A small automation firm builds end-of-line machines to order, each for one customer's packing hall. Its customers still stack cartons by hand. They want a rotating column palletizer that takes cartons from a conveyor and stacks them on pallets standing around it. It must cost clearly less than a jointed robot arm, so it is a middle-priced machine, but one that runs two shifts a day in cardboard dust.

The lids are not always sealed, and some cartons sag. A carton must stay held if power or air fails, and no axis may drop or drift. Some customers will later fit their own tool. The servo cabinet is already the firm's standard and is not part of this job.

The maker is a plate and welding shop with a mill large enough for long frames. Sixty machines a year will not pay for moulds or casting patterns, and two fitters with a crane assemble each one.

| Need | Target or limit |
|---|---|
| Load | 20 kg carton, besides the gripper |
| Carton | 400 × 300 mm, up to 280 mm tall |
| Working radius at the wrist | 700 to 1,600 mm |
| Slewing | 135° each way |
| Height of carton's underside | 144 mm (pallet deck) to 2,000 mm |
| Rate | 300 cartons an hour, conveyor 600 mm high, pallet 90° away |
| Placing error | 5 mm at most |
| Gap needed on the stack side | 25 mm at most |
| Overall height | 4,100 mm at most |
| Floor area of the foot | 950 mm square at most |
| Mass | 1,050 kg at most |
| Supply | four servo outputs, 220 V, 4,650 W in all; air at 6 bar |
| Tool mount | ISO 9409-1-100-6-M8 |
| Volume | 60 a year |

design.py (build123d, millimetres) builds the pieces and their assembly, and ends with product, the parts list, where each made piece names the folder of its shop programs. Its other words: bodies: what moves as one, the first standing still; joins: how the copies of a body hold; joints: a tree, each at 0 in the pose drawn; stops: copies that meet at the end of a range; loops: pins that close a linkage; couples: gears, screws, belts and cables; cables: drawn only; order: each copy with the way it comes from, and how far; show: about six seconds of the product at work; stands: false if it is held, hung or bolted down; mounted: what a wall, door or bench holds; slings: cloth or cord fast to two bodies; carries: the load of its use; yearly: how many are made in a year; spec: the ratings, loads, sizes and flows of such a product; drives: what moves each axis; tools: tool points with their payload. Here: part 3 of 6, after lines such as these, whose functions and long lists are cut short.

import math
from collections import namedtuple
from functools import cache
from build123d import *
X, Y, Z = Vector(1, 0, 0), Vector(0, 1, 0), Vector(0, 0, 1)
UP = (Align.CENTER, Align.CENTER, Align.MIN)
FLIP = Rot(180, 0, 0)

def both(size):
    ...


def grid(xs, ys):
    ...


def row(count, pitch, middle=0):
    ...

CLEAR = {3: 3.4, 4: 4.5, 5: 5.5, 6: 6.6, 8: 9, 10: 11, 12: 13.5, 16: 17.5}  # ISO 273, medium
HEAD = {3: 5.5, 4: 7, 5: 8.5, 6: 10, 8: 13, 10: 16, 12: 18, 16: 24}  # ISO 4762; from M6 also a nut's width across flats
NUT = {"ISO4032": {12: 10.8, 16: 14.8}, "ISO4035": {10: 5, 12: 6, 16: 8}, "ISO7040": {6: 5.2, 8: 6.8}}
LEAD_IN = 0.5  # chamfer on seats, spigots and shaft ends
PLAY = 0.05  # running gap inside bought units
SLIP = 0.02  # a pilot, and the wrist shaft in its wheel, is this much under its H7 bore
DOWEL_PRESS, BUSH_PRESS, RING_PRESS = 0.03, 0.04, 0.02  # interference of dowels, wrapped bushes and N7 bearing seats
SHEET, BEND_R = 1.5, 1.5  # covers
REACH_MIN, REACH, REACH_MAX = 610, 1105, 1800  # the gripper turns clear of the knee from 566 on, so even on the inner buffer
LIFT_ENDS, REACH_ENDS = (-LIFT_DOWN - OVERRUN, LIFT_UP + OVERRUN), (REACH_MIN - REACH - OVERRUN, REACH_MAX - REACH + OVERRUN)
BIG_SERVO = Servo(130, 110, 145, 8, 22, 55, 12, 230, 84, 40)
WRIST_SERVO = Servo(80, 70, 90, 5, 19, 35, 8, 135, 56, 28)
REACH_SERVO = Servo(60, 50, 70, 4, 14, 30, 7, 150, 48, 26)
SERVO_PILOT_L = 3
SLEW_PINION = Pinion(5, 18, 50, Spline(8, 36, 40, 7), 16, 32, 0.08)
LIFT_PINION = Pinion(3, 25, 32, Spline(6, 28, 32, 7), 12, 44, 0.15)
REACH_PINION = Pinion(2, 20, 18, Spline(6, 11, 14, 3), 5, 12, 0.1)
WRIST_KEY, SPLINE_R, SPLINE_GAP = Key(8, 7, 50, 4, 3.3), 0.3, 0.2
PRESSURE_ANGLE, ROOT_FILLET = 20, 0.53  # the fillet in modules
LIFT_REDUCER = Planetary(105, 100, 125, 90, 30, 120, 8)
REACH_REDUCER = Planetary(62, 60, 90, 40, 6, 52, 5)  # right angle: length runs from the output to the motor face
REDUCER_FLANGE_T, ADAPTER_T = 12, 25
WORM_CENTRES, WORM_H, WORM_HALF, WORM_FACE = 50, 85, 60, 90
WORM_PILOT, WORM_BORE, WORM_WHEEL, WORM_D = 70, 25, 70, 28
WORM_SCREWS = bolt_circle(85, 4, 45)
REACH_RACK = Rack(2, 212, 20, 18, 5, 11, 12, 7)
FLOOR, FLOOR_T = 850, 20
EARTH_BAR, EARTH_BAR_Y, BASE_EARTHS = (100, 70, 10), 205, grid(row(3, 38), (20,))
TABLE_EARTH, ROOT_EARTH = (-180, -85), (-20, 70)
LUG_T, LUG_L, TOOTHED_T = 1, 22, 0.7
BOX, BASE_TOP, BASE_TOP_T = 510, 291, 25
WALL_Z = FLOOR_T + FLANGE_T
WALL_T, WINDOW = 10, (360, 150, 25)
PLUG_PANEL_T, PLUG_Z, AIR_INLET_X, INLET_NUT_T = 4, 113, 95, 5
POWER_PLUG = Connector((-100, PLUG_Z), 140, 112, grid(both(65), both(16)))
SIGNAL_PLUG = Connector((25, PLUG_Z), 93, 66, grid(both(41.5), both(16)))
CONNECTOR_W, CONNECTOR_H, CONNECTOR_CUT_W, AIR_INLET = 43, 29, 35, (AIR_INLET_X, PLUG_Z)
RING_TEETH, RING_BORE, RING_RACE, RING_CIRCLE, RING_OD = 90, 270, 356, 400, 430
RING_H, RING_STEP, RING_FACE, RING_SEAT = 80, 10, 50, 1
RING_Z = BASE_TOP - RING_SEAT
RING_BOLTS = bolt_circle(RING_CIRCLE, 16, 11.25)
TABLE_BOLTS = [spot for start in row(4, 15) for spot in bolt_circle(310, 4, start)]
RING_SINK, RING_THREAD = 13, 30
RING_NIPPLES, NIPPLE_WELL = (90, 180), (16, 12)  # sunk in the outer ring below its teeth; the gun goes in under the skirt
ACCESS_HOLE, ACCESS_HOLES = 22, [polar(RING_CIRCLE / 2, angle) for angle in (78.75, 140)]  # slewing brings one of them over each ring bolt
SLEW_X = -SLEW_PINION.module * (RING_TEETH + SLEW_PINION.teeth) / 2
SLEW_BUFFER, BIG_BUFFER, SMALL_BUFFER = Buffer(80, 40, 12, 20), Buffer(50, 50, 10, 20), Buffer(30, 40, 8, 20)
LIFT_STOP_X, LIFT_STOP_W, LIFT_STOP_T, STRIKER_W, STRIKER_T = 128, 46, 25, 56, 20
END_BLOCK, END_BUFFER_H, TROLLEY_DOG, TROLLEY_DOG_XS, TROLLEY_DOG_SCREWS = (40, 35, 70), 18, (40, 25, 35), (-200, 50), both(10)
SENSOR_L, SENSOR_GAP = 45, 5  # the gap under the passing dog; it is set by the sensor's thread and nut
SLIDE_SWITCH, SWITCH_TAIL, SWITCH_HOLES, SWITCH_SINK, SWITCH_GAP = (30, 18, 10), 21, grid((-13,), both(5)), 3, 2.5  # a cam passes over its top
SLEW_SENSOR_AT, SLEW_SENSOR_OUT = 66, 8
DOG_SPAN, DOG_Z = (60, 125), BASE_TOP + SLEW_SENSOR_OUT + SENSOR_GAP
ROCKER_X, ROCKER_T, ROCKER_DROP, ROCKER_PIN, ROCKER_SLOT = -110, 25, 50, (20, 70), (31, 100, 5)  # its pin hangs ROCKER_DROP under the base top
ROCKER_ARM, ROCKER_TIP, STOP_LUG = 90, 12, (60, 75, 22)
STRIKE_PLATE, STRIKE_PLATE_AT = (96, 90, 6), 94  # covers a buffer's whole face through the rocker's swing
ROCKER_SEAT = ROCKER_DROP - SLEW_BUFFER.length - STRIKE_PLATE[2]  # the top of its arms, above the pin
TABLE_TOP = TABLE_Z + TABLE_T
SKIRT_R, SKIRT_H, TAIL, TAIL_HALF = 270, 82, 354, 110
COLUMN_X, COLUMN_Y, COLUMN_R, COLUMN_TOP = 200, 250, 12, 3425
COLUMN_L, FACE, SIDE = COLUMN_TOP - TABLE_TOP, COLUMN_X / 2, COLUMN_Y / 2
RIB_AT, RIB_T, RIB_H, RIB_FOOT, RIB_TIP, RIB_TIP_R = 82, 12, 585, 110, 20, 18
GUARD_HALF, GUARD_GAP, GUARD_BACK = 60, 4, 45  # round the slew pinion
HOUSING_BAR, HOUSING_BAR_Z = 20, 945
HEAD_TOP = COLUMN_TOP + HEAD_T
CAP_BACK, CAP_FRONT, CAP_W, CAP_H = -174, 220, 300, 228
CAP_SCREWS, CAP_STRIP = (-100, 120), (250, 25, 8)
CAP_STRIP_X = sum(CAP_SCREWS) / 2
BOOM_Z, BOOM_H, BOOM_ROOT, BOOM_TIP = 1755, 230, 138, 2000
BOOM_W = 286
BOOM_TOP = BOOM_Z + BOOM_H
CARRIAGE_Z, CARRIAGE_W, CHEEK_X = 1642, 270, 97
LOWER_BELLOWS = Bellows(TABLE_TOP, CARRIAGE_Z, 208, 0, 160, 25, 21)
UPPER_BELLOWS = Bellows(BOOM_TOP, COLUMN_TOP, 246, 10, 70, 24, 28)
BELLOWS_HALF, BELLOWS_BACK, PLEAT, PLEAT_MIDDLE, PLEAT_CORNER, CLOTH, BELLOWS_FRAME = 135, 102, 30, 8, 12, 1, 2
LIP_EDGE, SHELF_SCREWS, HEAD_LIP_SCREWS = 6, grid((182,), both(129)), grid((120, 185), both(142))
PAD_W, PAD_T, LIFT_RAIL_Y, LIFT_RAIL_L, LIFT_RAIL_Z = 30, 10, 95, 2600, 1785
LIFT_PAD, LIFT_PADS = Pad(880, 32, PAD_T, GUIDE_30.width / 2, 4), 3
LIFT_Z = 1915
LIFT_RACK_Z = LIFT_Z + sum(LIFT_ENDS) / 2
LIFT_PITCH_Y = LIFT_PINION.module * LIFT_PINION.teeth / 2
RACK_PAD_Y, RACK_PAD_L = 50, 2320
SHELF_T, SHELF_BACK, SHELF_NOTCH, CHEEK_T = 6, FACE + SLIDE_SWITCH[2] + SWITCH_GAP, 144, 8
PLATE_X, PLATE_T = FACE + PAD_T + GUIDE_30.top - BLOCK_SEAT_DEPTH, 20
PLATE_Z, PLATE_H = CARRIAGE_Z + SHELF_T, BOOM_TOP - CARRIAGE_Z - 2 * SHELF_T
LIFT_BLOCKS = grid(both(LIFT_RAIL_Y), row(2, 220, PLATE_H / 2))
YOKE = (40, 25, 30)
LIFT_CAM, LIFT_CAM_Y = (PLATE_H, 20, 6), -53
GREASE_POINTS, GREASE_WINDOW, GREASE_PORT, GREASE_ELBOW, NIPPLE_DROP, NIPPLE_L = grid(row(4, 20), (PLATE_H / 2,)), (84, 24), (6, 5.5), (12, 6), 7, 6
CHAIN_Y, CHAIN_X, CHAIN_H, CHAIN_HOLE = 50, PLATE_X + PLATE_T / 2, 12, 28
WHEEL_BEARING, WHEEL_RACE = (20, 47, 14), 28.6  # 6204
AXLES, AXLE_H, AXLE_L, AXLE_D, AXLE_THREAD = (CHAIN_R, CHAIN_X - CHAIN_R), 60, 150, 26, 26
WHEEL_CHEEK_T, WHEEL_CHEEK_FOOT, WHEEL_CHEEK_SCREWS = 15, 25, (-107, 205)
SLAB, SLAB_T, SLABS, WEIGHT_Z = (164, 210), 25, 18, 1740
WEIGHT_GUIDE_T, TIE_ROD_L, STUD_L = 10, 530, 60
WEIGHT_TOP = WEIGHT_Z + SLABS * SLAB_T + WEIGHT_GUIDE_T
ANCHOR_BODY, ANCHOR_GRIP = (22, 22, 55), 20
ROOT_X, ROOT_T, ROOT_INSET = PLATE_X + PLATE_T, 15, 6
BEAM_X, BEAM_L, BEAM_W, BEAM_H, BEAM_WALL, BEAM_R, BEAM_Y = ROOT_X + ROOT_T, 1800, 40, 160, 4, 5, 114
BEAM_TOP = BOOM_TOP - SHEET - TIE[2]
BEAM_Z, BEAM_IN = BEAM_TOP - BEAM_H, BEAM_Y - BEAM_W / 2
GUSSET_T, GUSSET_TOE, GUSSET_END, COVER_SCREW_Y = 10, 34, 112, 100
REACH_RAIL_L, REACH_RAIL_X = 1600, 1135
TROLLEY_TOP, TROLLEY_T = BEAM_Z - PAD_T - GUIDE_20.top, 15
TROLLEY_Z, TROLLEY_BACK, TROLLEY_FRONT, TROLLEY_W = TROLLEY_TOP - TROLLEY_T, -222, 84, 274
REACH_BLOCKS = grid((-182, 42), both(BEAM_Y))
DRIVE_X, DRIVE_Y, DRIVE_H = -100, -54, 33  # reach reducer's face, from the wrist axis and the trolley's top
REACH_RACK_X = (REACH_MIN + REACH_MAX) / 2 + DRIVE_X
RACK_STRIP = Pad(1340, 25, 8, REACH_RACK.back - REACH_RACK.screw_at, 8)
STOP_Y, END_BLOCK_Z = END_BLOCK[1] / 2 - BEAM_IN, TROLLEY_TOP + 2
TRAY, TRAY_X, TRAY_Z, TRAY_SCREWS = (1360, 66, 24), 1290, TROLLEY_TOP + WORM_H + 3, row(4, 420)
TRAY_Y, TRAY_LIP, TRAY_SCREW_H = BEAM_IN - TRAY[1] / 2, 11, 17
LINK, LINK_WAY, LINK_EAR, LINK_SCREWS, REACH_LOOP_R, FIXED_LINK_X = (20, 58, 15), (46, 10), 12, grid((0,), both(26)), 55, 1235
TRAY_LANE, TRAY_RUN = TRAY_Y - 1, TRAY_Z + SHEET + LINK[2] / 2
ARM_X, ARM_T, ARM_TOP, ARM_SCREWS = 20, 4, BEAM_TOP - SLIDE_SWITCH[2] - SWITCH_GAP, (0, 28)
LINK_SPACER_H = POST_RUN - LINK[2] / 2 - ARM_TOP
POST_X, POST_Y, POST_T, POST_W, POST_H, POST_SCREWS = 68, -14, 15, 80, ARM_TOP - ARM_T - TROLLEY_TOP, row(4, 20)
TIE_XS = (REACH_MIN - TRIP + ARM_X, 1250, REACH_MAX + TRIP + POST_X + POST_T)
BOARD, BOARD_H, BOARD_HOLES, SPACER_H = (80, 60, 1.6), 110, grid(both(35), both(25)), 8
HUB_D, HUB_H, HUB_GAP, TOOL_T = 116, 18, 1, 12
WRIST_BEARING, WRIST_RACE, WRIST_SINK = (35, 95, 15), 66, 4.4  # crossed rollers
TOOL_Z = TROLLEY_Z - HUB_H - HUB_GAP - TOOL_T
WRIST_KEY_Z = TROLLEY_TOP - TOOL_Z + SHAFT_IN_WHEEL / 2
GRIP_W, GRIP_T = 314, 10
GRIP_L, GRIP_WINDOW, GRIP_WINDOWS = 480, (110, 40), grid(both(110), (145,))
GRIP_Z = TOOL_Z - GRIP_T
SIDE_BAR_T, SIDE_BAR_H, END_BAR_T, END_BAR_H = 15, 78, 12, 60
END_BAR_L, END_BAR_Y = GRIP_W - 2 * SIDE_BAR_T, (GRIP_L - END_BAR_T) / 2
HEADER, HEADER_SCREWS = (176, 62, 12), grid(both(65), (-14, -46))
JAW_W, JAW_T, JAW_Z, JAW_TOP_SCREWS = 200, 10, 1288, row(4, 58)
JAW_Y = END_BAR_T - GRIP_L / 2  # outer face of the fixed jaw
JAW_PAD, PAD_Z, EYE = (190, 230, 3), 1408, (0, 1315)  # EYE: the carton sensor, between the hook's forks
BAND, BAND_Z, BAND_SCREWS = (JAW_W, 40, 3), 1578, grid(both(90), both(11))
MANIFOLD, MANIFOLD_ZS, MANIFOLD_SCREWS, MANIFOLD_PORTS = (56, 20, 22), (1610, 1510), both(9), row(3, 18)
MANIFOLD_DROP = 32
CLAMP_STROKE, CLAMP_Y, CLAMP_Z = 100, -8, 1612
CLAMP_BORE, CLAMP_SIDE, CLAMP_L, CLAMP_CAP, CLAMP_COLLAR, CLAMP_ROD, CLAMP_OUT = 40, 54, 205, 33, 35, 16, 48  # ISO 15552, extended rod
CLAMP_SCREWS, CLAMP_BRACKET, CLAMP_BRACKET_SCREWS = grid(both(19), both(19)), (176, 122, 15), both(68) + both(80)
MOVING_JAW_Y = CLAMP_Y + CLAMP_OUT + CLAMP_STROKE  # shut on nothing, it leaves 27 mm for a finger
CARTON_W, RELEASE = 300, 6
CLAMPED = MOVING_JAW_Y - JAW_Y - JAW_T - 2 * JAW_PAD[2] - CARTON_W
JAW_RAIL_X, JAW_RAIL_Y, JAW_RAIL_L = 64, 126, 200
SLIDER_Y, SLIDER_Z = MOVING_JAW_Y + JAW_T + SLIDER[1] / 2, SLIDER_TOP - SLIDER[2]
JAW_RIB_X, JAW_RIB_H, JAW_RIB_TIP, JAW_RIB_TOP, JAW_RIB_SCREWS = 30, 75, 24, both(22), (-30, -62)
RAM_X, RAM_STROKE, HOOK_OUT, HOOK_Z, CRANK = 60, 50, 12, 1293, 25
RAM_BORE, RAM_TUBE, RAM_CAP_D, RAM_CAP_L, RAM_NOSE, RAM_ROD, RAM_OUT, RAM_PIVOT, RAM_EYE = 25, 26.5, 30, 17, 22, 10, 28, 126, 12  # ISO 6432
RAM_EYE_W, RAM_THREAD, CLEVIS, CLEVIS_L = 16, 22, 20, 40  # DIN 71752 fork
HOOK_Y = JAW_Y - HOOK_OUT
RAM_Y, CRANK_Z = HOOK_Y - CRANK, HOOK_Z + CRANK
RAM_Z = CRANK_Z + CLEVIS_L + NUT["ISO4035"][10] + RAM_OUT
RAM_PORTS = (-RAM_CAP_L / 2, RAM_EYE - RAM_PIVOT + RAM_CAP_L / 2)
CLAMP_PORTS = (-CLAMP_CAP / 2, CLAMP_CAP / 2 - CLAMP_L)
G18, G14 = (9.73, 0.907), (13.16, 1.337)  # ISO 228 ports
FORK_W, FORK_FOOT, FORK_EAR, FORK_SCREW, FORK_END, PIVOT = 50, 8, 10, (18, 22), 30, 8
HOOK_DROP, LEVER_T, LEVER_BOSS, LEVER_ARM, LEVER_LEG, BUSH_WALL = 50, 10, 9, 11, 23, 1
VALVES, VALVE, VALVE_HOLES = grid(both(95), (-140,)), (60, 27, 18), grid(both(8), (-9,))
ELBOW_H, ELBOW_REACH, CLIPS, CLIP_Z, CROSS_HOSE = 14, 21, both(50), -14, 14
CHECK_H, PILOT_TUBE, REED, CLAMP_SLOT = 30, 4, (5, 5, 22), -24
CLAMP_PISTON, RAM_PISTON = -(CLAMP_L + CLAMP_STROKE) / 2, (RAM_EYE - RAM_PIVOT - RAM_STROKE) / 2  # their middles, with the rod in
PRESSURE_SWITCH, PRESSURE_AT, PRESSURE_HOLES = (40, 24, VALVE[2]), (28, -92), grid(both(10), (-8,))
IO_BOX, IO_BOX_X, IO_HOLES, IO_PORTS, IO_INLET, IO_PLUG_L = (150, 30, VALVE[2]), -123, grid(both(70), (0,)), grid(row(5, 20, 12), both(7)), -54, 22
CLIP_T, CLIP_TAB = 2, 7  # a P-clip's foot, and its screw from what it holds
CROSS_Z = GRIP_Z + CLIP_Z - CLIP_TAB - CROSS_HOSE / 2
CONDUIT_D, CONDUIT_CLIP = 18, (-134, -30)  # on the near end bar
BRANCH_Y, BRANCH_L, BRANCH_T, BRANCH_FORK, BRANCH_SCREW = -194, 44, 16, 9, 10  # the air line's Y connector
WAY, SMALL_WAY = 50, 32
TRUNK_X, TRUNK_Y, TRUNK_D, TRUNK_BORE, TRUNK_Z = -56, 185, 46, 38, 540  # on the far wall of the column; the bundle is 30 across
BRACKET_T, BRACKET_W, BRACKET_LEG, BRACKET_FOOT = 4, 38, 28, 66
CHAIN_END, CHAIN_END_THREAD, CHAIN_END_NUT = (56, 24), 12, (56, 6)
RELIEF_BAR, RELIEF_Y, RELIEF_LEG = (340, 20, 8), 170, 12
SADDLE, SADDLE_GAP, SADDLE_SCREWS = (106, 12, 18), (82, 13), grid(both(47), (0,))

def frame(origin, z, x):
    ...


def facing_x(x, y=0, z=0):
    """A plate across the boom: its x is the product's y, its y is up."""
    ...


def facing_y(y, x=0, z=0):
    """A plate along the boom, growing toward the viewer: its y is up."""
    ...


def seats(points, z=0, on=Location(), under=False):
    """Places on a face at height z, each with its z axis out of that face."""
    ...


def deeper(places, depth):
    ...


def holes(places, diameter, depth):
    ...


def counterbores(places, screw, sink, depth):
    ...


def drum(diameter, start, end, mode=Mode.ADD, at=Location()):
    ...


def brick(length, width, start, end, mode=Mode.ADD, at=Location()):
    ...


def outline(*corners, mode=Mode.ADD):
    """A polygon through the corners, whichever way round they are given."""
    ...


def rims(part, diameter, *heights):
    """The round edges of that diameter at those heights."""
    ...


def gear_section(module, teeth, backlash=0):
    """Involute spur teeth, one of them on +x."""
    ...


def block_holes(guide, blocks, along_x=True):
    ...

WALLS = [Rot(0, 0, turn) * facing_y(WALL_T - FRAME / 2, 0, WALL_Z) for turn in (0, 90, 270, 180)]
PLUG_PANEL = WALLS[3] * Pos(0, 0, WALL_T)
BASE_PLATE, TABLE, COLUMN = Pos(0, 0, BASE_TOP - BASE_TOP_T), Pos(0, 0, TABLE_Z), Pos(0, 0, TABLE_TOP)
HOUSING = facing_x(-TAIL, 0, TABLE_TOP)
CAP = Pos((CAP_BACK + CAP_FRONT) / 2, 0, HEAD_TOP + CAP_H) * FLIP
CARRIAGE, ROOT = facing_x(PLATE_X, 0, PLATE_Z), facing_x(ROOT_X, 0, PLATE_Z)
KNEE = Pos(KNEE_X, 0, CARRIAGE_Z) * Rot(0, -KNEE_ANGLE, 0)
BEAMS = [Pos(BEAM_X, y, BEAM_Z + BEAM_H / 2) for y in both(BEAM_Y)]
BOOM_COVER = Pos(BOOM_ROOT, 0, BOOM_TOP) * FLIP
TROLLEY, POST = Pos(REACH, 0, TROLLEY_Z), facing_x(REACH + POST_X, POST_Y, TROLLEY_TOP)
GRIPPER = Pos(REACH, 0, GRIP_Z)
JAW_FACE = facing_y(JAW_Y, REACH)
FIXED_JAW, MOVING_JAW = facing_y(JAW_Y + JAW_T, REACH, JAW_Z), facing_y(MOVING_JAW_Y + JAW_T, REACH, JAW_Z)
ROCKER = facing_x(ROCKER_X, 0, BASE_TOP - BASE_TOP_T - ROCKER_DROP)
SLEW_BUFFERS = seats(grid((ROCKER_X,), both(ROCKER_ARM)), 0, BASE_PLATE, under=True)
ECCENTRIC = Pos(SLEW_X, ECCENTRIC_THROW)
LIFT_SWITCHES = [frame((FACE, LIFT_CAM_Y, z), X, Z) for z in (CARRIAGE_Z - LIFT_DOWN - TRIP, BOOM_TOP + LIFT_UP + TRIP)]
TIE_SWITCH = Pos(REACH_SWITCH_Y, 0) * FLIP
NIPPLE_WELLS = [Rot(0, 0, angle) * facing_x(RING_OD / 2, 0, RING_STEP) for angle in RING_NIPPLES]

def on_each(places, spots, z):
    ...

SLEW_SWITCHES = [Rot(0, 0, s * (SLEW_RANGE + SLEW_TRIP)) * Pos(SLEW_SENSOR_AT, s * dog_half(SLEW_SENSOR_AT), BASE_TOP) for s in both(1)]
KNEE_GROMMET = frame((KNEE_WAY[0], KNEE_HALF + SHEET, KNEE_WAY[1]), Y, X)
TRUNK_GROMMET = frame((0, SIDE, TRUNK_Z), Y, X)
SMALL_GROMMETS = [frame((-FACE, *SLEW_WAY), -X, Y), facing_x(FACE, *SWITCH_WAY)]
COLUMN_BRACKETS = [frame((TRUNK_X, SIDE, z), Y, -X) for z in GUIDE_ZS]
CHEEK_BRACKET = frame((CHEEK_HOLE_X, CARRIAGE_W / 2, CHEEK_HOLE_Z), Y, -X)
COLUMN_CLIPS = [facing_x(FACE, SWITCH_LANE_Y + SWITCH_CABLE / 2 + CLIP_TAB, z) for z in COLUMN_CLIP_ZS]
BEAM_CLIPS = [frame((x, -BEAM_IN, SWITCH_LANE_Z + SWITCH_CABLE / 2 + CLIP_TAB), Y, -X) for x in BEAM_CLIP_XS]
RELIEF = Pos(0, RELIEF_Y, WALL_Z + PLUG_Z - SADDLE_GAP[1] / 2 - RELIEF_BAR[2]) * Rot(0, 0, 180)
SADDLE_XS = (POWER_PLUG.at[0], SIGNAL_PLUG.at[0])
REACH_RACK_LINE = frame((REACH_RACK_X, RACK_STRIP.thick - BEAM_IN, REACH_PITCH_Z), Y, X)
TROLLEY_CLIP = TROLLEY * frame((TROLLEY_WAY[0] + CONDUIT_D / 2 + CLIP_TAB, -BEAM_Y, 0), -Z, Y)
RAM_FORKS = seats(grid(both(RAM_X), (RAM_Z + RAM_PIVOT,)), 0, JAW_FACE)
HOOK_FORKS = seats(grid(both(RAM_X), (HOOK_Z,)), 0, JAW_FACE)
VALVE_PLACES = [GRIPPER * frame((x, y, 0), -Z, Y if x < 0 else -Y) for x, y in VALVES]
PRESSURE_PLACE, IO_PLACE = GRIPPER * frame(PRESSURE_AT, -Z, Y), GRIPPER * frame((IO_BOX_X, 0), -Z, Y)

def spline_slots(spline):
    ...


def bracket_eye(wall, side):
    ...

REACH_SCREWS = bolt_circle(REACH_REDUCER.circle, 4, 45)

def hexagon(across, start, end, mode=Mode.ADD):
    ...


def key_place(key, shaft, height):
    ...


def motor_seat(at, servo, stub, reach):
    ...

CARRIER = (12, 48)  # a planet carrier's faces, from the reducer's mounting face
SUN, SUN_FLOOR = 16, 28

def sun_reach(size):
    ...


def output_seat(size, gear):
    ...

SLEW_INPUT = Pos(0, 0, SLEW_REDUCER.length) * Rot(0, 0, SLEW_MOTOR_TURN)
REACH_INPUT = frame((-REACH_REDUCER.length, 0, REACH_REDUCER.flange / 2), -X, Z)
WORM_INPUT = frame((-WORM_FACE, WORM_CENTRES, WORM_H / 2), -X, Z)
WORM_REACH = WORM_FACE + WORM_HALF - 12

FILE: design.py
def make_angle_case():
    size = REACH_REDUCER
    with BuildPart() as case:
        with BuildSketch():
            RectangleRounded(size.flange, size.flange, size.screw)
        extrude(amount=size.flange)
        drum(size.body - 4, -size.length, 0, at=REACH_INPUT)
        brick(REACH_SERVO.frame, REACH_SERVO.frame, -ADAPTER_T, 0, at=REACH_INPUT)
        output_seat(size, REACH_PINION)
        holes(seats(REACH_SCREWS, under=True), size.screw, 2 * size.screw)
        motor_seat(REACH_INPUT, REACH_SERVO, SUN, sun_reach(size))
    return case.part


def make_output_shaft(size, gear):
    """Planet carrier and splined shaft; the shaft ends short of the pinion's face, so that the end screw clamps."""
    end, spline = LEAD_IN - gear.stand_off - gear.width, gear.spline
    with BuildPart() as shaft:
        drum(spline.outside, end, 0)
        chamfer(rims(shaft, spline.outside, end), LEAD_IN)
        extrude(spline_slots(spline), amount=-end, dir=-Z, mode=Mode.INTERSECT)
        drum(spline.bore, end, 0)
        drum(spline.outside + 8, -gear.stand_off, CARRIER[0])
        drum(size.body * 2 / 3, *CARRIER)
        drum(SUN + 1, SUN_FLOOR, CARRIER[1], Mode.SUBTRACT)
        holes(seats([(0, 0)], end, under=True), gear.screw, 2.25 * gear.screw)
    return shaft.part


def make_worm_case():
    with BuildPart() as case:
        with BuildSketch():
            RectangleRounded(2 * WORM_HALF, 2 * WORM_HALF, 20)
        extrude(amount=WORM_H)
        for z in row(5, 14, WORM_H / 2):  # cooling ribs
            brick(2 * WORM_HALF, 10, z - 4, z + 4, Mode.SUBTRACT, Pos(0, -WORM_HALF))
        drum(64, -WORM_FACE - WORM_HALF, 0, at=WORM_INPUT)
        brick(WRIST_SERVO.frame, WRIST_SERVO.frame, -16, 0, at=WORM_INPUT)
        drum(WORM_PILOT - SLIP, -SERVO_PILOT_L, 0)
        drum(WORM_BORE + 15 + 2 * PLAY, -SERVO_PILOT_L, WORM_H, Mode.SUBTRACT)
        drum(WORM_WHEEL + 4, WORM_H / 2 - 12 - PLAY, WORM_H / 2 + 12 + PLAY, Mode.SUBTRACT)
        motor_seat(WORM_INPUT, WRIST_SERVO, WORM_D, WORM_REACH)
        holes(seats(WORM_SCREWS, under=True), 6, 14)
    return case.part


def make_worm_wheel():
    slot = WORM_BORE / 2 + WRIST_KEY.in_hub
    with BuildPart() as wheel:
        drum(WORM_BORE + 15, 0, WORM_H)
        drum(WORM_WHEEL, WORM_H / 2 - 12, WORM_H / 2 + 12)
        drum(WORM_BORE, 0, WORM_H, Mode.SUBTRACT)
        brick(slot, WRIST_KEY.width, 0, WORM_H, Mode.SUBTRACT, Pos(slot / 2, 0))
    return wheel.part


# ================================================================ bought: bearings, guides and racks
def raceway(diameter, start, end, middle, play=0, mode=Mode.ADD):
    drum(diameter + 2 * play, start, end, mode)
    drum(1.06 * diameter + 2 * play, middle - (end - start) / 8 - play, middle + (end - start) / 8 + play, mode)


def make_geared_ring():
    top = RING_H - RING_STEP
    with BuildPart() as ring:
        extrude(Pos(0, 0, top - RING_FACE) * gear_section(SLEW_PINION.module, RING_TEETH), amount=RING_FACE, dir=Z)
        drum(RING_OD, 0, top)
        raceway(RING_RACE, 0, top, RING_H / 2, PLAY, Mode.SUBTRACT)
        counterbores(seats(RING_BOLTS, top), 12, RING_SINK, top)
        holes(NIPPLE_WELLS, *NIPPLE_WELL)
        holes(deeper(NIPPLE_WELLS, NIPPLE_WELL[1]), GREASE_PORT[0], 2 * GREASE_PORT[1])  # the ways on to the race are not drawn
    return ring.part


def make_inner_ring():
    with BuildPart() as ring:
        raceway(RING_RACE, RING_STEP, RING_H, RING_H / 2)
        drum(RING_BORE, 0, RING_H, Mode.SUBTRACT)
        holes(seats(TABLE_BOLTS, RING_H), 12, RING_THREAD)
    return ring.part


def make_bearing_outer(size, race, spots=()):
    with BuildPart() as ring:
        drum(size[1], 0, size[2])
        raceway(race, 0, size[2], size[2] / 2, PLAY, Mode.SUBTRACT)
        if spots:
            counterbores(seats(spots, under=True), 4, WRIST_SINK, size[2])
    return ring.part


def make_bearing_inner(size, race, spots=()):
    with BuildPart() as ring:
        raceway(race, 0, size[2], size[2] / 2)
        drum(size[0], 0, size[2], Mode.SUBTRACT)
        if spots:
            holes(seats(spots, size[2]), 4, size[2])
    return ring.part


def make_bush(bore):
    with BuildPart() as bush:
        drum(bore + 2 * BUSH_WALL + BUSH_PRESS, 0, LEVER_T)
        drum(bore, 0, LEVER_T, Mode.SUBTRACT)
    return bush.part


def rail_section(guide, play=0):
    w, n, h = guide.width / 2 + play, guide.waist / 2 + play, guide.high
    right = [(w, 0), (w, 0.45 * h + play), (n, 0.58 * h + play), (n, 0.68 * h - play), (w, 0.8 * h - play), (w, h + play)]
    return Face(Wire.make_polygon([(0, y, z) for y, z in right] + [(0, -y, z) for y, z in right[::-1]]))


def make_rail(guide, length, spots):
    with BuildPart() as rail:
        extrude(rail_section(guide), amount=length / 2, both=True)
        counterbores(seats(grid(spots, (0,)), guide.high), guide.screw, guide.sink, guide.high)
    return rail.part


def make_block(guide):
    with BuildPart() as block:
        brick(guide.steel_l, guide.block_w, guide.gap, guide.top)
        brick(guide.block_l, guide.block_w - 2, guide.gap, guide.top - 2)  # end caps and wipers
        drum(6, -guide.block_l / 2 - NIPPLE_L, 0, at=facing_x(0, 0, guide.top - NIPPLE_DROP))  # grease nipple; on the lift, the union of a grease line
        extrude(rail_section(guide, PLAY), amount=guide.block_l, both=True, mode=Mode.SUBTRACT)
        holes(seats(block_holes(guide, [(0, 0)]), guide.top), guide.screw, guide.deep)
    return block.part


def make_rack(size):
    """Pitch line on the x axis, teeth toward +y, a gap at the origin."""
    pitch, lean = math.pi * size.module, math.tan(math.radians(PRESSURE_ANGLE))
    length = size.teeth * pitch
    flank = [(pitch / 4 - y * lean, y) for y in (size.module, -1.25 * size.module)]
    tooth = [(-x, y) for x, y in flank[::-1]] + flank
    ends = [(length / 2, flank[1][1]), (length / 2, -size.back), (-length / 2, -size.back), (-length / 2, flank[1][1])]
    with BuildPart() as rack:
        with BuildSketch():
            outline(*[(middle + x, y) for middle in row(size.teeth, pitch) for x, y in tooth], *ends)
        extrude(amount=size.width)
        spots = grid(row(size.screws, length / size.screws), (-size.screw_at,))
        counterbores(seats(spots, size.width), size.screw, size.sink, size.width)
    return rack.part


# ================================================================ bought: bellows, stops and electrics
def pleat_line(front, inset):
    a, b = front - PLEAT_MIDDLE - inset, BELLOWS_HALF - PLEAT_MIDDLE - inset
    near = [(BELLOWS_BACK, -b), (a - PLEAT_CORNER, -b), (a, PLEAT_CORNER - b)]
    return near + [(x, -y) for x, y in near[::-1]]


def make_bellows(size, foot_screws, top_screws):
    """Three-sided pleats between two end frames; the lowest lie on each other under their own weight."""
    # Each pleat has a PVC stiffener that slides on the rails and is not drawn
    top, start = size.top - size.foot - BELLOWS_FRAME, BELLOWS_FRAME + size.collar
    lying, drawn = size.stack / (2 * size.lying), (top - start - size.stack) / (2 * size.open)
    levels = [(start + k * lying, lying) for k in range(2 * size.lying)] + [(start + size.stack + k * drawn, drawn) for k in range(2 * size.open + 1)]
    creases = [(z, (-1) ** k * math.sqrt(PLEAT**2 - rise**2) / 2) for k, (z, rise) in enumerate(levels)]
    if size.collar:
        creases.insert(0, (BELLOWS_FRAME, creases[0][1]))
    folds = [Wire.make_polygon([(x, y, z) for x, y in pleat_line(size.front, inset) + pleat_line(size.front, inset + CLOTH)[::-1]]) for z, inset in creases]
    with BuildPart() as bellows:
        add(Solid.make_loft(folds, ruled=True))
        for z, spots in ((0, foot_screws), (top, top_screws)):
            front, half = (max(values) + LIP_EDGE for values in zip(*spots))
            with BuildSketch(Plane.XY.offset(z)):
                with Locations((BELLOWS_BACK, 0)):
                    Rectangle(max(front, size.front) - BELLOWS_BACK, 2 * half, align=(Align.MIN, Align.CENTER))
                outline(*pleat_line(size.front, PLEAT / 2 + 1.5 * CLOTH), mode=Mode.SUBTRACT)
                with Locations(*spots):
                    Circle(CLEAR[5] / 2, mode=Mode.SUBTRACT)
            extrude(amount=BELLOWS_FRAME)
    return bellows.part


def make_buffer(size):
    with BuildPart() as buffer:
        drum(size.diameter, 0, size.length)
        fillet(rims(buffer, size.diameter, size.length), 2)
        drum(size.stud, -size.stud_l, 0)
    return buffer.part


def make_sensor():
    """M12 x 1 barrel; z = 0 is its active face."""
    with BuildPart() as sensor:
        drum(12, -SENSOR_L, 0)
        chamfer(sensor.edges().filter_by(GeomType.CIRCLE), LEAD_IN)
    return sensor.part


def make_slide_switch():
    """A flat proximity switch; it senses over the origin, and its cable leaves toward -x."""
    length, width, height = SLIDE_SWITCH
    with BuildPart() as switch:
        brick(length, width, 0, height, at=Pos(length / 2 - SWITCH_TAIL, 0))
        holes(seats(SWITCH_HOLES, height), CLEAR[3], height)
        holes(seats(SWITCH_HOLES, height), HEAD[3] + 0.5, SWITCH_SINK)
    return switch.part


def make_grease_nipple():
    """To DIN 71412 A; its ball and spring are left out"""
    with BuildPart() as nipple:
        drum(GREASE_PORT[0], -GREASE_PORT[1], 0)
        hexagon(7, 0, 3)
        drum(4.9, 3, 6.5)
        drum(6.5, 6.5, 10.5)
        chamfer(rims(nipple, 6.5, 10.5), 1.6)
        drum(2, -GREASE_PORT[1], 10.5, Mode.SUBTRACT)
    return nipple.part


def make_grease_elbow():
    """Its 4 mm line leaves toward +x."""
    reach, height = GREASE_ELBOW
    with BuildPart() as elbow:
        drum(GREASE_PORT[0], -GREASE_PORT[1], 0)
        brick(9, 9, 0, height + 4.5)
        drum(8, 0, reach, at=facing_x(0, 0, height))
        drum(2.5, -GREASE_PORT[1], height, Mode.SUBTRACT)
        drum(4, -2, reach, Mode.SUBTRACT, facing_x(0, 0, height))
    return elbow.part


def make_access_plug():
    """Its thin skirt has two ribs, which are drawn a little into the hole that they grip."""
    with BuildPart() as plug:
        drum(ACCESS_HOLE, -12, 0)
        chamfer(rims(plug, ACCESS_HOLE, -12), LEAD_IN)
        for z in (-8, -4):
            drum(ACCESS_HOLE + 0.4, z, z + 1)
        drum(ACCESS_HOLE + 4, 0, 1.5)
        drum(ACCESS_HOLE - 2.4, -12, 0, Mode.SUBTRACT)
    return plug.part


def make_reach_chain_end():
    """The end link of the open cable chain."""
    with BuildPart() as link:
        brick(*LINK[:2], 0, LINK_EAR)
        brick(LINK[0], LINK_WAY[0], (LINK[2] - LINK_WAY[1]) / 2, LINK_EAR, Mode.SUBTRACT)
        holes(seats(LINK_SCREWS, LINK_EAR), CLEAR[3], LINK_EAR)
    return link.part


def make_lift_chain_end():
    """The threaded end fitting of the closed cable chain."""
    with BuildPart() as fitting:
        drum(WAY, -CHAIN_END_THREAD, 0)
        drum(CHAIN_END[0], 0, CHAIN_END[1])
        drum(TRUNK_BORE, -CHAIN_END_THREAD, CHAIN_END[1], Mode.SUBTRACT)
    return fitting.part


def make_chain_end_nut():
    with BuildPart() as nut:
        hexagon(CHAIN_END_NUT[0], 0, CHAIN_END_NUT[1])
        drum(WAY, 0, CHAIN_END_NUT[1], Mode.SUBTRACT)
    return nut.part


def make_chain_anchor():
    with BuildPart() as anchor:
        Box(*ANCHOR_BODY, align=UP)
        drum(12, 0, ANCHOR_GRIP + 8, Mode.SUBTRACT)
        for y in both(3.2):  # slots for the chain's leaves
            brick(ANCHOR_BODY[0], 4.2, ANCHOR_BODY[2] - 18, ANCHOR_BODY[2], Mode.SUBTRACT, Pos(0, y))
        drum(5, *both(ANCHOR_BODY[1] / 2 + 2), at=facing_y(0, 0, ANCHOR_BODY[2] - 8))
    return anchor.part


def make_grommet(hole, wall):
    with BuildPart() as grommet:
        drum(hole, -wall, 0)
        drum(hole + 6, 0, 2.5)
        drum(hole + 6, -wall - 2.5, -wall)
        drum(0.8 * hole, -wall - 2.5, 2.5, Mode.SUBTRACT)
    return grommet.part


def make_cable_clamp():
    """Its rubber lining is not drawn"""
    with BuildPart() as clamp:
        Box(*SADDLE, align=UP)
        brick(SADDLE_GAP[0], SADDLE[1], 0, SADDLE_GAP[1], Mode.SUBTRACT)
        holes(seats(SADDLE_SCREWS, SADDLE[2]), CLEAR[4], SADDLE[2])
    return clamp.part


def make_toothed_washer():
    with BuildPart() as washer:
        with BuildSketch():
            Circle(5.5)
            Circle(3.2, mode=Mode.SUBTRACT)
            with PolarLocations(5.5, 8):
                Rectangle(2.4, 1.4, mode=Mode.SUBTRACT)
        extrude(amount=TOOTHED_T)
    return washer.part


def make_earth_lug():
    with BuildPart() as lug:
        drum(11, 0, LUG_T)
        brick(LUG_L, 5, 0, LUG_T, at=Pos(LUG_L / 2, 0))
        drum(5, LUG_L - 9, LUG_L, at=facing_x(0, 0, 3))
        drum(6.4, 0, LUG_T, Mode.SUBTRACT)
    return lug.part


def make_connector(size, columns, rows, contact):
    length, width, height = size.length, CONNECTOR_W, CONNECTOR_H
    with BuildPart() as housing:
        with BuildSketch():
            RectangleRounded(length, width, 4)
        extrude(amount=4)
        with BuildSketch():
            RectangleRounded(length - 20, width, 5)
        extrude(amount=height)
        brick(size.cut - 2, CONNECTOR_CUT_W - 2, -16, 0)
        brick(size.cut, CONNECTOR_CUT_W, height - 8, height, Mode.SUBTRACT)
        holes(seats(grid(row(columns, 2 * contact), row(rows, 2 * contact)), height - 8), contact, 10)
        holes(seats(size.holes, 4), CLEAR[4], 4)
    return housing.part


def make_air_inlet():
    with BuildPart() as union:
        hexagon(19, 0, 6)
        drum(14, 6, 14)
        drum(16, -22, 0)
        drum(8, -22, 14, Mode.SUBTRACT)
    return union.part


def make_inlet_nut():
    with BuildPart() as nut:
        hexagon(19, 0, INLET_NUT_T)
        drum(16, 0, INLET_NUT_T, Mode.SUBTRACT)
    return nut.part


def make_spacer(height):
    with BuildPart() as spacer:
        drum(6, 0, height)
        drum(3.2, 0, height, Mode.SUBTRACT)
    return spacer.part


# ================================================================ bought: pneumatics
def make_clamp_barrel():
    with BuildPart() as barrel:
        with BuildSketch(Plane.XY, Plane.XY.offset(CLAMP_CAP - CLAMP_L)):
            RectangleRounded(CLAMP_SIDE, CLAMP_SIDE, 5)
        extrude(amount=-CLAMP_CAP)
        with BuildSketch():
            RectangleRounded(CLAMP_SIDE - 3, CLAMP_SIDE - 3, 6)
        extrude(amount=-CLAMP_L)
        drum(CLAMP_COLLAR, -CLAMP_L - 4, 21)
        drum(CLAMP_BORE, CLAMP_CAP - CLAMP_L, -CLAMP_CAP, Mode.SUBTRACT)
        drum(CLAMP_ROD + 2 * PLAY, -CLAMP_CAP, CLAMP_OUT, Mode.SUBTRACT)
        holes(seats(CLAMP_SCREWS) + seats(CLAMP_SCREWS, -CLAMP_L, under=True), 6, 16)
        holes([facing_x(CLAMP_SIDE / 2, 0, z) for z in CLAMP_PORTS], G14[0], 10)
        brick(*REED[:2], CLAMP_CAP - CLAMP_L, -CLAMP_CAP, Mode.SUBTRACT, Pos(0, CLAMP_SLOT))  # for the switches
    return barrel.part


def make_clamp_rod():
    with BuildPart() as rod:
        drum(CLAMP_BORE - 2 * PLAY, CLAMP_CAP - CLAMP_L, -CLAMP_CAP - CLAMP_STROKE)
        drum(CLAMP_ROD, CLAMP_CAP - CLAMP_L, CLAMP_OUT)
        drum(12, CLAMP_OUT, CLAMP_OUT + 24)
    return rod.part


def make_ram_barrel():
    rear, eye = RAM_EYE - RAM_PIVOT, facing_x(0, 0, -RAM_PIVOT)
    with BuildPart() as barrel:
        drum(RAM_TUBE, rear, 0)
        drum(RAM_CAP_D, -RAM_CAP_L, 0)
        drum(RAM_CAP_D, rear, rear + RAM_CAP_L)
        drum(RAM_NOSE, 0, RAM_NOSE)
        brick(RAM_EYE_W, 2 * RAM_EYE, -RAM_PIVOT, rear)
        drum(2 * RAM_EYE, *both(RAM_EYE_W / 2), at=eye)
        drum(PIVOT, *both(RAM_EYE_W / 2), Mode.SUBTRACT, eye)
        drum(RAM_BORE, rear + RAM_CAP_L, -RAM_CAP_L, Mode.SUBTRACT)
        drum(RAM_ROD + 2 * PLAY, -RAM_CAP_L, RAM_NOSE, Mode.SUBTRACT)
        holes([frame((0, RAM_CAP_D / 2, z), Y, X) for z in RAM_PORTS], G18[0], 7)
    return barrel.part


def make_ram_rod():
    rear = RAM_EYE - RAM_PIVOT + RAM_CAP_L
    with BuildPart() as rod:
        drum(RAM_BORE - 2 * PLAY, rear, -RAM_CAP_L - RAM_STROKE)
        drum(RAM_ROD, rear, RAM_OUT + RAM_THREAD)
    return rod.part

def make_rod_clevis():
    with BuildPart() as clevis:
        drum(CLEVIS - 2, 0, CLEVIS_L / 2)
        brick(CLEVIS, CLEVIS, CLEVIS_L - 25, CLEVIS_L + 12)
        chamfer(clevis.edges().filter_by(Axis.X).group_by(Axis.Z)[-1], 6)
        brick(LEVER_T + 0.3, CLEVIS, CLEVIS_L - CLEVIS, 2 * CLEVIS_L, Mode.SUBTRACT)
        drum(RAM_ROD, 0, CLEVIS_L - CLEVIS, Mode.SUBTRACT)
        holes([facing_x(CLEVIS / 2, 0, CLEVIS_L)], RAM_ROD, CLEVIS)
    return clevis.part


def make_clamp_switch():
    with BuildPart() as switch:
        Box(*REED)
    return switch.part


def make_ram_switch():
    """A reed switch on a spring clip, which is drawn a little into the barrel that it grips."""
    with BuildPart() as switch:
        drum(RAM_TUBE + 2, -4, 4)
        brick(*REED[:2], *both(REED[2] / 2), at=Pos(-(RAM_TUBE + REED[0]) / 2 - 0.2, 0))
        drum(RAM_TUBE - 0.3, -4, 4, Mode.SUBTRACT)
        brick(RAM_TUBE, 0.85 * RAM_TUBE, -4, 4, Mode.SUBTRACT, Pos(RAM_TUBE / 2, 0))
    return switch.part


def port_fitting(port, body, passage):
    """Screwed into a cylinder: the 6 mm tube leaves toward +x, the pilot tube upward."""
    with BuildPart() as fitting:
        drum(port[0], -6, 0)
        hexagon(round(port[0] + 3.5), 0, 5)
        drum(body, 5, ELBOW_H + 7)
        drum(9, 5, CHECK_H)
        drum(11, 0, ELBOW_REACH, at=facing_x(0, 0, ELBOW_H))
        drum(4, -6, passage, Mode.SUBTRACT)
        drum(PILOT_TUBE, CHECK_H - 8, CHECK_H, Mode.SUBTRACT)
        drum(6, -3, ELBOW_REACH, Mode.SUBTRACT, facing_x(0, 0, ELBOW_H))
    return fitting.part


def make_elbow(port):
    """On the port that opens; its second outlet pilots the check valve."""
    return port_fitting(port, 12, CHECK_H)


def make_check_valve(port):
    """On the port that holds the carton: air leaves it only while the other port has pressure, or by its hand release."""
    return port_fitting(port, round(port[0] + 3.5) - 0.5, ELBOW_H)


def make_manifold():
    """Push-in manifold: inlets at one end and on top, three branches toward -y."""
    length, width, height = MANIFOLD
    branches = [facing_y(0, x, height / 2) for x in MANIFOLD_PORTS]
    with BuildPart() as manifold:
        Box(length, width, height, align=UP)
        fillet(manifold.edges().filter_by(Axis.X), 3)
        for branch in branches:
            drum(13, 0, MANIFOLD_DROP - 10, at=branch)
            drum(10, 0, MANIFOLD_DROP, at=branch)
            drum(14, MANIFOLD_DROP - 5, MANIFOLD_DROP, at=branch)
        holes(deeper(branches, -MANIFOLD_DROP), 6, MANIFOLD_DROP + 6)
        holes([frame((-length / 2, 6, height / 2), -X, Y)], 6, length - 4)
        holes([frame((0, width / 2, height / 2), Y, X)], 6, width)
        holes(seats(grid(MANIFOLD_SCREWS, (0,)), height), CLEAR[4], height)
    return manifold.part


VALVE_PORT = VALVE[1] / 2 + 16  # mouths of the push-in fittings
VALVE_OUTLETS, VALVE_PLUG = both(9.5), 76


def make_valve():
    length, width, height = VALVE
    with BuildPart() as valve:
        Box(length, width, height, align=UP)
        brick(2 * VALVE_PLUG, width - 5, 1, height)  # a pilot, coil and plug at each end
        for x, way in [(x, Y) for x in VALVE_OUTLETS] + [(x, -Y) for x in row(3, 16)]:
            drum(12, 0, VALVE_PORT, at=frame((x, 0, height / 2), way, X))
        holes(seats(VALVE_HOLES, height), 3.3, height)
    return valve.part


def make_pressure_switch():
    """The 6 mm tube is pushed into both ends."""
    length, _, height = PRESSURE_SWITCH
    with BuildPart() as switch:
        Box(*PRESSURE_SWITCH, align=UP)
        holes([facing_x(length / 2, 0, height / 2)], 6, length)
        holes(seats(PRESSURE_HOLES, height), CLEAR[3], height)
    return switch.part


def make_distributor():
    """With its plugs in: one M12 from the robot, and an M8 for each coil and sensor."""
    height = IO_BOX[2]
    with BuildPart() as box:
        Box(*IO_BOX, align=UP)
        fillet(box.edges().filter_by(Axis.Z), 4)
        drum(15, height, height + IO_PLUG_L, at=Pos(IO_INLET, 0))
        for port in IO_PORTS:
            drum(10, height, height + IO_PLUG_L, at=Pos(*port))
        holes(seats(IO_HOLES, height), CLEAR[3], height)
    return box.part


def make_air_branch():
    """Push-in Y connector: 8 mm tube in at -x, two 6 mm tubes out at +x."""
    inlet, outlets = facing_x(0, 0, BRANCH_T / 2), [facing_x(0, y, BRANCH_T / 2) for y in both(BRANCH_FORK)]
    with BuildPart() as branch:
        brick(2 * BRANCH_SCREW, 2 * BRANCH_FORK + 14, 0, BRANCH_T, at=Pos(BRANCH_SCREW / 2, 0))
        drum(15, -BRANCH_L / 2, 0, at=inlet)
        drum(8, -BRANCH_L / 2, 0, Mode.SUBTRACT, inlet)
        for outlet in outlets:
            drum(12, 0, BRANCH_L / 2, at=outlet)
            drum(6, -3, BRANCH_L / 2, Mode.SUBTRACT, outlet)
        drum(5, *both(BRANCH_FORK), Mode.SUBTRACT, facing_y(0, 0, BRANCH_T / 2))
        holes([Pos(BRANCH_SCREW, 0, BRANCH_T)], 3.2, BRANCH_T)
    return branch.part


def make_p_clip(diameter):
    """Its screw is at the origin, its loop toward -y."""
    reach = diameter / 2 + CLIP_TAB
    loop = facing_x(0, -reach, diameter / 2 + 1)
    with BuildPart() as clip:
        brick(10, reach + 6, 0, CLIP_T, at=Pos(0, 3 - reach / 2))
        drum(diameter + 1.6, -5, 5, at=loop)
        drum(diameter, -5, 5, Mode.SUBTRACT, loop)
        holes([Pos(0, 0, CLIP_T)], CLEAR[4], CLIP_T)
    return clip.part


# ================================================================ where every copy stands
SLEW_DRIVE, LIFT_DRIVE = Pos(SLEW_X, 0, TABLE_TOP), facing_x(BEAM_X, 0, LIFT_Z)
REACH_DRIVE = frame((REACH + DRIVE_X, DRIVE_Y, TROLLEY_TOP + DRIVE_H), Y, X)
WRIST_DRIVE, HUB, TOOL = Pos(REACH, 0, TROLLEY_TOP), Pos(REACH, 0, TROLLEY_Z - HUB_H), Pos(REACH, 0, TOOL_Z)
LIFT_TURN = -math.degrees(1 / LIFT_PITCH_Y)  # of the pinion, for each mm
REACH_TURN = -math.degrees(2 / (REACH_PINION.module * REACH_PINION.teeth))
MOTORS = {
    "Slew": (BIG_SERVO, SLEW_DRIVE * SLEW_INPUT),
    "Lift": (BIG_SERVO, LIFT_DRIVE * Pos(0, 0, LIFT_REDUCER.length) * Rot(0, 0, 90)),
    "Reach": (REACH_SERVO, REACH_DRIVE * REACH_INPUT),
    "Wrist": (WRIST_SERVO, WRIST_DRIVE * WORM_INPUT),
}
OUTPUTS = {  # each turned into mesh
    "Slew": (SLEW_PINION, SLEW_DRIVE * Rot(0, 0, 180 / SLEW_PINION.teeth)),
    "Lift": (LIFT_PINION, LIFT_DRIVE * Rot(0, 0, LIFT_TURN * (LIFT_Z - LIFT_RACK_Z))),
    "Reach": (REACH_PINION, REACH_DRIVE * Rot(0, 0, REACH_TURN * (REACH + DRIVE_X - REACH_RACK_X) - 90)),
}
WHEELS = [frame((x, s * CHAIN_Y, HEAD_TOP + AXLE_H), Y * s, X) for x, s in grid(AXLES, both(1))]
WHEEL_BEARINGS = deeper(WHEELS, WHEEL_BEARING[2] / 2)
CHAIN_NUTS = seats(grid((0,), both(CHAIN_Y)), WEIGHT_TOP) + seats(grid((CHAIN_X,), both(CHAIN_Y)), BOOM_TOP + YOKE[2])
CHAIN_ANCHORS = deeper(CHAIN_NUTS, -NUT["ISO4032"][12])
LIFT_RAILS = [frame((FACE + PAD_T, y, LIFT_RAIL_Z), X, Z) for y in both(LIFT_RAIL_Y)]
REACH_RAILS = seats(grid((REACH_RAIL_X,), both(BEAM_Y)), BEAM_Z - PAD_T, under=True)
JAW_RAILS = [frame((REACH + x, JAW_RAIL_Y, GRIP_Z), -Z, Y) for x in both(JAW_RAIL_X)]
JUNCTION = POST * Pos(0, BOARD_H, POST_T + SPACER_H)
CLAMP, SLIDER_AT = frame((REACH, CLAMP_Y, CLAMP_Z), Y, Z), Pos(REACH, SLIDER_Y, SLIDER_Z)
RAMS = seats(grid(both(RAM_X), (RAM_Y,)), RAM_Z, Pos(REACH, 0), under=True)
HOOK, HEADER_AT = facing_y(HOOK_Y - HOOK_DROP, REACH, HOOK_Z), facing_y(-GRIP_L / 2, REACH, GRIP_Z)
PIVOTS = [frame((REACH + s * (RAM_X - FORK_W / 2), y, z), X * s, Y) for y, z in ((HOOK_Y, HOOK_Z), (RAM_Y, RAM_Z + RAM_PIVOT)) for s in both(1)]
CRANK_PINS = [frame((REACH + s * (RAM_X - CLEVIS / 2), RAM_Y, CRANK_Z), X * s, Y) for s in both(1)]
LEVERS = [facing_x(REACH + x - LEVER_T / 2, HOOK_Y, HOOK_Z) for x in both(RAM_X)]
LIFT_BUFFERS = [frame((LIFT_STOP_X, 0, z + end + s * BIG_BUFFER.length), Z * -s, X) for s, z, end in zip(both(1), (CARRIAGE_Z, BOOM_TOP), LIFT_ENDS)]
REACH_BUFFERS = [
    frame((REACH + x + end + s * (TROLLEY_DOG[0] / 2 + SMALL_BUFFER.length), STOP_Y, END_BLOCK_Z + END_BUFFER_H), X * -s, Y)
    for s, x, end in zip(both(1), TROLLEY_DOG_XS, REACH_ENDS)
]
ROCKER_END = ROCKER * Rot(0, 180, 0) * Pos(0, 0, ROCKER_PIN[1] / 2)
TIES = [Pos(x, 0, BEAM_TOP) * Rot(0, 0, 90) for x in TIE_XS]
LINKS = [Pos(FIXED_LINK_X, TRAY_LANE, TRAY_Z + SHEET), Pos(REACH + ARM_X + LINK[0] / 2, TRAY_LANE, ARM_TOP + LINK_SPACER_H)]
EARTH_BAR_AT = frame((-POWER_PLUG.at[0], EARTH_BAR_Y, WALL_Z + EARTH_BAR[1] / 2), Y, -X)
EARTHS = [p * Rot(0, 0, 90) for p in seats(BASE_EARTHS, EARTH_BAR[2], EARTH_BAR_AT)] + [Pos(*TABLE_EARTH, TABLE_TOP), ROOT * Pos(*ROOT_EARTH, ROOT_T)]
BRANCH = facing_x(REACH + GRIP_W / 2 + SPACER_H, BRANCH_Y, CROSS_Z)
BRACKETS = COLUMN_BRACKETS + [CHEEK_BRACKET]
BRACKET_EYES = [b * bracket_eye(SIDE, 1) for b in COLUMN_BRACKETS] + [CHEEK_BRACKET * bracket_eye(CARRIAGE_W / 2, -1)]


def facing_in(rails):
    """A pair's places, each with its y toward the other."""
    return [rails[0] * Rot(0, 0, 180), rails[1]]


AT = {
    "Floor plate": [Location()],
    "Base flange": [Pos(0, 0, FLOOR_T)],
    "Base wall": WALLS,
    "Base top": [BASE_PLATE],
    "Base panel": deeper(WALLS[:3], -WALL_T),
    "Connector panel": [PLUG_PANEL],
    "Power inlet": seats([POWER_PLUG.at], PLUG_PANEL_T, PLUG_PANEL),
    "Signal connector": seats([SIGNAL_PLUG.at], PLUG_PANEL_T, PLUG_PANEL),
    "Toothed washer": EARTHS,
    "Earth lug": deeper(EARTHS, -TOOTHED_T),
    "Bore grommet": [Pos(0, 0, z) for z in (BASE_TOP, TABLE_TOP)],
    "Air inlet": seats([AIR_INLET], PLUG_PANEL_T, PLUG_PANEL),
    "Inlet nut": seats([AIR_INLET], 0, PLUG_PANEL, under=True),
    "Earth bar": [EARTH_BAR_AT],
    "Slew stop": deeper([ROCKER], ROCKER_T / 2),
    "Strike plate": [ROCKER * frame((x, ROCKER_SEAT), Y, X) for x in both(STRIKE_PLATE_AT)],
    "Stop lug": deeper([ROCKER_END], STOP_LUG[2]) + deeper([ROCKER_END], ROCKER_PIN[1]),
    "Stop pin": [ROCKER_END * FLIP],
    "Slew buffer": SLEW_BUFFERS,
    "Lift stop": deeper(LIFT_BUFFERS, LIFT_STOP_T),
    "End block": [Pos(p.position - Z * END_BUFFER_H) for p in deeper(REACH_BUFFERS, END_BLOCK[0] / 2)],
    "Big buffer": LIFT_BUFFERS,
    "Buffer": REACH_BUFFERS,
    "Limit switch": deeper(SLEW_SWITCHES, -SLEW_SENSOR_OUT),
    "Slide switch": LIFT_SWITCHES + [tie * TIE_SWITCH for tie in TIES[::2]],
    "Slewing ring outer": [Pos(0, 0, RING_Z)],
    "Slewing ring inner": [Pos(0, 0, RING_Z)],
    "Turntable": [TABLE],
    "Slew dog": [Pos(0, 0, DOG_Z)],
    "Slew eccentric": [TABLE * ECCENTRIC],
    "Access plug": seats(ACCESS_HOLES, TABLE_TOP),
    "Column": [COLUMN],
    "Lift pad": on_each(facing_in(LIFT_RAILS), grid(row(LIFT_PADS, LIFT_PAD.length), (0,)), -PAD_T),
    "Rack pad": [frame((FACE, RACK_PAD_Y, LIFT_RACK_Z), X, Z)],
    "Foot rib": [Rot(0, 0, turn) * facing_x(x - RIB_T / 2, SIDE, TABLE_TOP) for turn, x in grid((0, 180), both(RIB_AT))],
    "Housing bar": [Pos(-FACE - HOUSING_BAR / 2, 0, HOUSING_BAR_Z - HOUSING_BAR / 2) * Rot(0, 0, 90)],
    "Head plate": [Pos(0, 0, COLUMN_TOP)],
    "Cap strip": [frame((CAP_STRIP_X, s * (CAP_W / 2 - SHEET), HEAD_TOP + CAP_STRIP[1] / 2), Y * -s, X) for s in both(1)],
    "Lift rail": LIFT_RAILS,
    "Lift block": [frame((FACE + PAD_T, y, PLATE_Z + z), X, Z if z > PLATE_H / 2 else -Z) for y, z in LIFT_BLOCKS],  # unions inward
    "Lift rack": [frame((FACE + PAD_T, LIFT_PITCH_Y, LIFT_RACK_Z), X, Z)],
    "Far skirt": [COLUMN],
    "Near skirt": [COLUMN],
    "Rear housing": [HOUSING],
    "Housing side": [facing_y(y + SHEET / 2, -TAIL, TABLE_TOP) for y in both(TAIL_HALF - SHEET / 2)],
    "Pinion guard": [Pos(0, 0, BASE_TOP + GUARD_GAP)],
    "Top cap": [CAP],
    "Lower bellows": [Pos(0, 0, LOWER_BELLOWS.foot)],
    "Upper bellows": [Pos(0, 0, UPPER_BELLOWS.foot)],
    "Cable bracket": COLUMN_BRACKETS,
    "Cheek bracket": [CHEEK_BRACKET],
    "Bracket grommet": BRACKET_EYES[:2],
    "Lift chain end": BRACKET_EYES[2:],
    "Chain end nut": [eye * FLIP for eye in deeper(BRACKET_EYES[2:], BRACKET_T)],
    "Column grommet": [TRUNK_GROMMET],
    "Small grommet": SMALL_GROMMETS,
    "Knee grommet": [KNEE_GROMMET],
    "Cable clip": COLUMN_CLIPS + BEAM_CLIPS,
    "Relief bar": [RELIEF],
    "Cable clamp": seats(grid(SADDLE_XS, (0,)), RELIEF_BAR[2], RELIEF),
    "Weight slab": [Pos(0, 0, WEIGHT_Z + k * SLAB_T) for k in range(SLABS)],
    "Weight guide": [Pos(0, 0, z - WEIGHT_GUIDE_T) for z in (WEIGHT_Z, WEIGHT_TOP)],
    "Chain anchor": CHAIN_ANCHORS,
    "Wheel cheek": [facing_y(y + WHEEL_CHEEK_T / 2, 0, HEAD_TOP) for y in both((AXLE_L + WHEEL_CHEEK_T) / 2)],
    "Wheel axle": [facing_y(0, x, HEAD_TOP + AXLE_H) for x in AXLES],
    "Wheel spacer": deeper(WHEELS, -WHEEL_BEARING[2] / 2),
    "Chain wheel": WHEELS,
    "Wheel bearing outer": WHEEL_BEARINGS,
    "Wheel bearing inner": WHEEL_BEARINGS,
    "Circlip": deeper(WHEELS, -WHEEL_BEARING[2] / 2),
    "Carriage plate": [CARRIAGE],
    "Carriage cheek": [facing_y(y + CHEEK_T / 2, CHEEK_X, PLATE_Z) for y in both((CARRIAGE_W - CHEEK_T) / 2)],
    "Lower shelf": [Pos(CHEEK_X, 0, CARRIAGE_Z)],
    "Upper shelf": [Pos(CHEEK_X, 0, BOOM_TOP - SHELF_T)],
    "Lift striker": [Pos(PLATE_X, 0, PLATE_Z + z) for z in (0, PLATE_H - STRIKER_T)],
    "Lift cam": [frame((SHELF_BACK, LIFT_CAM_Y, PLATE_Z + PLATE_H / 2), X, Z)],
    "Grease nipple": seats(GREASE_POINTS, PLATE_T, CARRIAGE) + [Pos(0, 0, RING_Z) * well for well in deeper(NIPPLE_WELLS, NIPPLE_WELL[1])],
    "Grease elbow": [CARRIAGE * frame(point, -Z, Y * s) for point, s in zip(GREASE_POINTS, 2 * both(1))],
    "Chain yoke": [Pos(CHAIN_X, y, BOOM_TOP) * Rot(0, 0, 90) for y in both(CHAIN_Y)],
    "Root plate": [ROOT],
    "Near beam": BEAMS[:1],
    "Far beam": BEAMS[1:],
    "Knee brace": [facing_y(y + GUSSET_T / 2, BEAM_X, BEAM_Z) for y in both(BEAM_Y)],
    "Boom tie": TIES,
    "Tip plate": [facing_x(BEAM_X + BEAM_L, 0, BEAM_Z + BEAM_H / 2)],
    "Reach pad": deeper(facing_in(REACH_RAILS), PAD_T),
    "Rack strip": [REACH_RACK_LINE * Pos(0, -REACH_RACK.screw_at, -RACK_STRIP.thick) * Rot(0, 0, 180)],
    "Reach rail": REACH_RAILS,
    "Reach block": [frame((REACH + x, y, BEAM_Z - PAD_T), -Z, X if x < 0 else -X) for x, y in REACH_BLOCKS],  # nipples outward
    "Reach rack": [REACH_RACK_LINE],
    "Cable tray": [Pos(TRAY_X, TRAY_Y, TRAY_Z)],
    "Knee cover": [KNEE],
    "Boom cover": [BOOM_COVER],
    "Boom side": [facing_y(y + SHEET / 2, BOOM_ROOT, BOOM_Z) for y in both((BOOM_W - SHEET) / 2)],
    "Trolley plate": [TROLLEY],
    "Drive bracket": [REACH_DRIVE * FLIP],
    "Trolley post": [POST],
    "Trolley dog": seats(grid(TROLLEY_DOG_XS, (STOP_Y,)), TROLLEY_T, TROLLEY),
    "Chain arm": [Pos(REACH, 0, ARM_TOP - ARM_T)],
    "Reach chain end": LINKS,
    "Link spacer": seats(LINK_SCREWS, -LINK_SPACER_H, LINKS[1]),
    "Board spacer": seats(BOARD_HOLES, -SPACER_H, JUNCTION),
    "Junction board": [JUNCTION],
    "Slew reducer": [SLEW_DRIVE],
    "Lift reducer": [LIFT_DRIVE],
    "Reach reducer": [REACH_DRIVE],
    "Wrist reducer": [WRIST_DRIVE],
    "Wrist output": [WRIST_DRIVE],
    "Wrist housing": [HUB],
    "Wrist bearing outer": [HUB],
    "Wrist bearing inner": [HUB],
    "Wrist shaft": [TOOL],
    "Wrist key": [TOOL * key_place(WRIST_KEY, WORM_BORE, WRIST_KEY_Z)],
    "Gripper plate": [GRIPPER],
    "Tool spigot": [GRIPPER],
    "Side bar": [facing_x(REACH + x - SIDE_BAR_T / 2, 0, GRIP_Z) for x in both((GRIP_W - SIDE_BAR_T) / 2)],
    "End bar": [facing_y(y + END_BAR_T / 2, REACH, GRIP_Z) for y in both(END_BAR_Y)],
    "Jaw header": [HEADER_AT],
    "Fixed jaw": [FIXED_JAW],
    "Moving jaw": [MOVING_JAW],
    "Jaw pad": [facing_y(y, REACH, PAD_Z) for y in (JAW_Y + JAW_T + JAW_PAD[2], MOVING_JAW_Y)],
    "Jaw slider": [SLIDER_AT],
    "Jaw rib": [facing_x(REACH + x - END_BAR_T / 2, MOVING_JAW_Y + JAW_T, SLIDER_Z) for x in both(JAW_RIB_X)],
    "Jaw rail": JAW_RAILS,
    "Jaw block": [r * Pos(SLIDER_Y - JAW_RAIL_Y, 0) for r in JAW_RAILS],
    "Clamp bracket": [facing_y(CLAMP_Y + CLAMP_BRACKET[2], REACH, GRIP_Z)],
    "Clamp barrel": [CLAMP],
    "Clamp rod": [CLAMP * Pos(0, 0, CLAMP_STROKE)],
    "Clamp check": [CLAMP * frame((CLAMP_SIDE / 2, 0, CLAMP_PORTS[0]), X, Y - Z)],
    "Clamp elbow": [CLAMP * frame((CLAMP_SIDE / 2, 0, CLAMP_PORTS[1]), X, Y + Z)],
    "Clamp switch": [CLAMP * Pos(0, CLAMP_SLOT, CLAMP_PISTON + out) for out in (0, CLAMP_STROKE - CLAMPED + RELEASE)],  # empty, released
    "Pressure switch": [PRESSURE_PLACE],
    "Distributor": [IO_PLACE],
    "Hose plate": [JAW_FACE * Pos(0, BAND_Z)],
    "Manifold": [JAW_FACE * Pos(0, z) for z in MANIFOLD_ZS],
    "Hose clip": seats(grid(CLIPS, (CLIP_Z,)), HEADER[2], HEADER_AT),
    "Conduit clip": [TROLLEY_CLIP, HEADER_AT * Pos(*CONDUIT_CLIP)],
    "Air branch": [BRANCH],
    "Branch spacer": [BRANCH * Pos(BRANCH_SCREW, 0, -SPACER_H)],
    "Carton sensor": seats([EYE], -JAW_T, JAW_FACE, under=True),
    "Valve": VALVE_PLACES,
    "Ram fork": RAM_FORKS,
    "Hook fork": HOOK_FORKS,
    "Ram barrel": RAMS,
    "Ram rod": RAMS,
    "Ram elbow": [r * frame((0, RAM_CAP_D / 2, RAM_PORTS[0]), Y, way) for r, way in zip(RAMS, (X + Z, -X))],
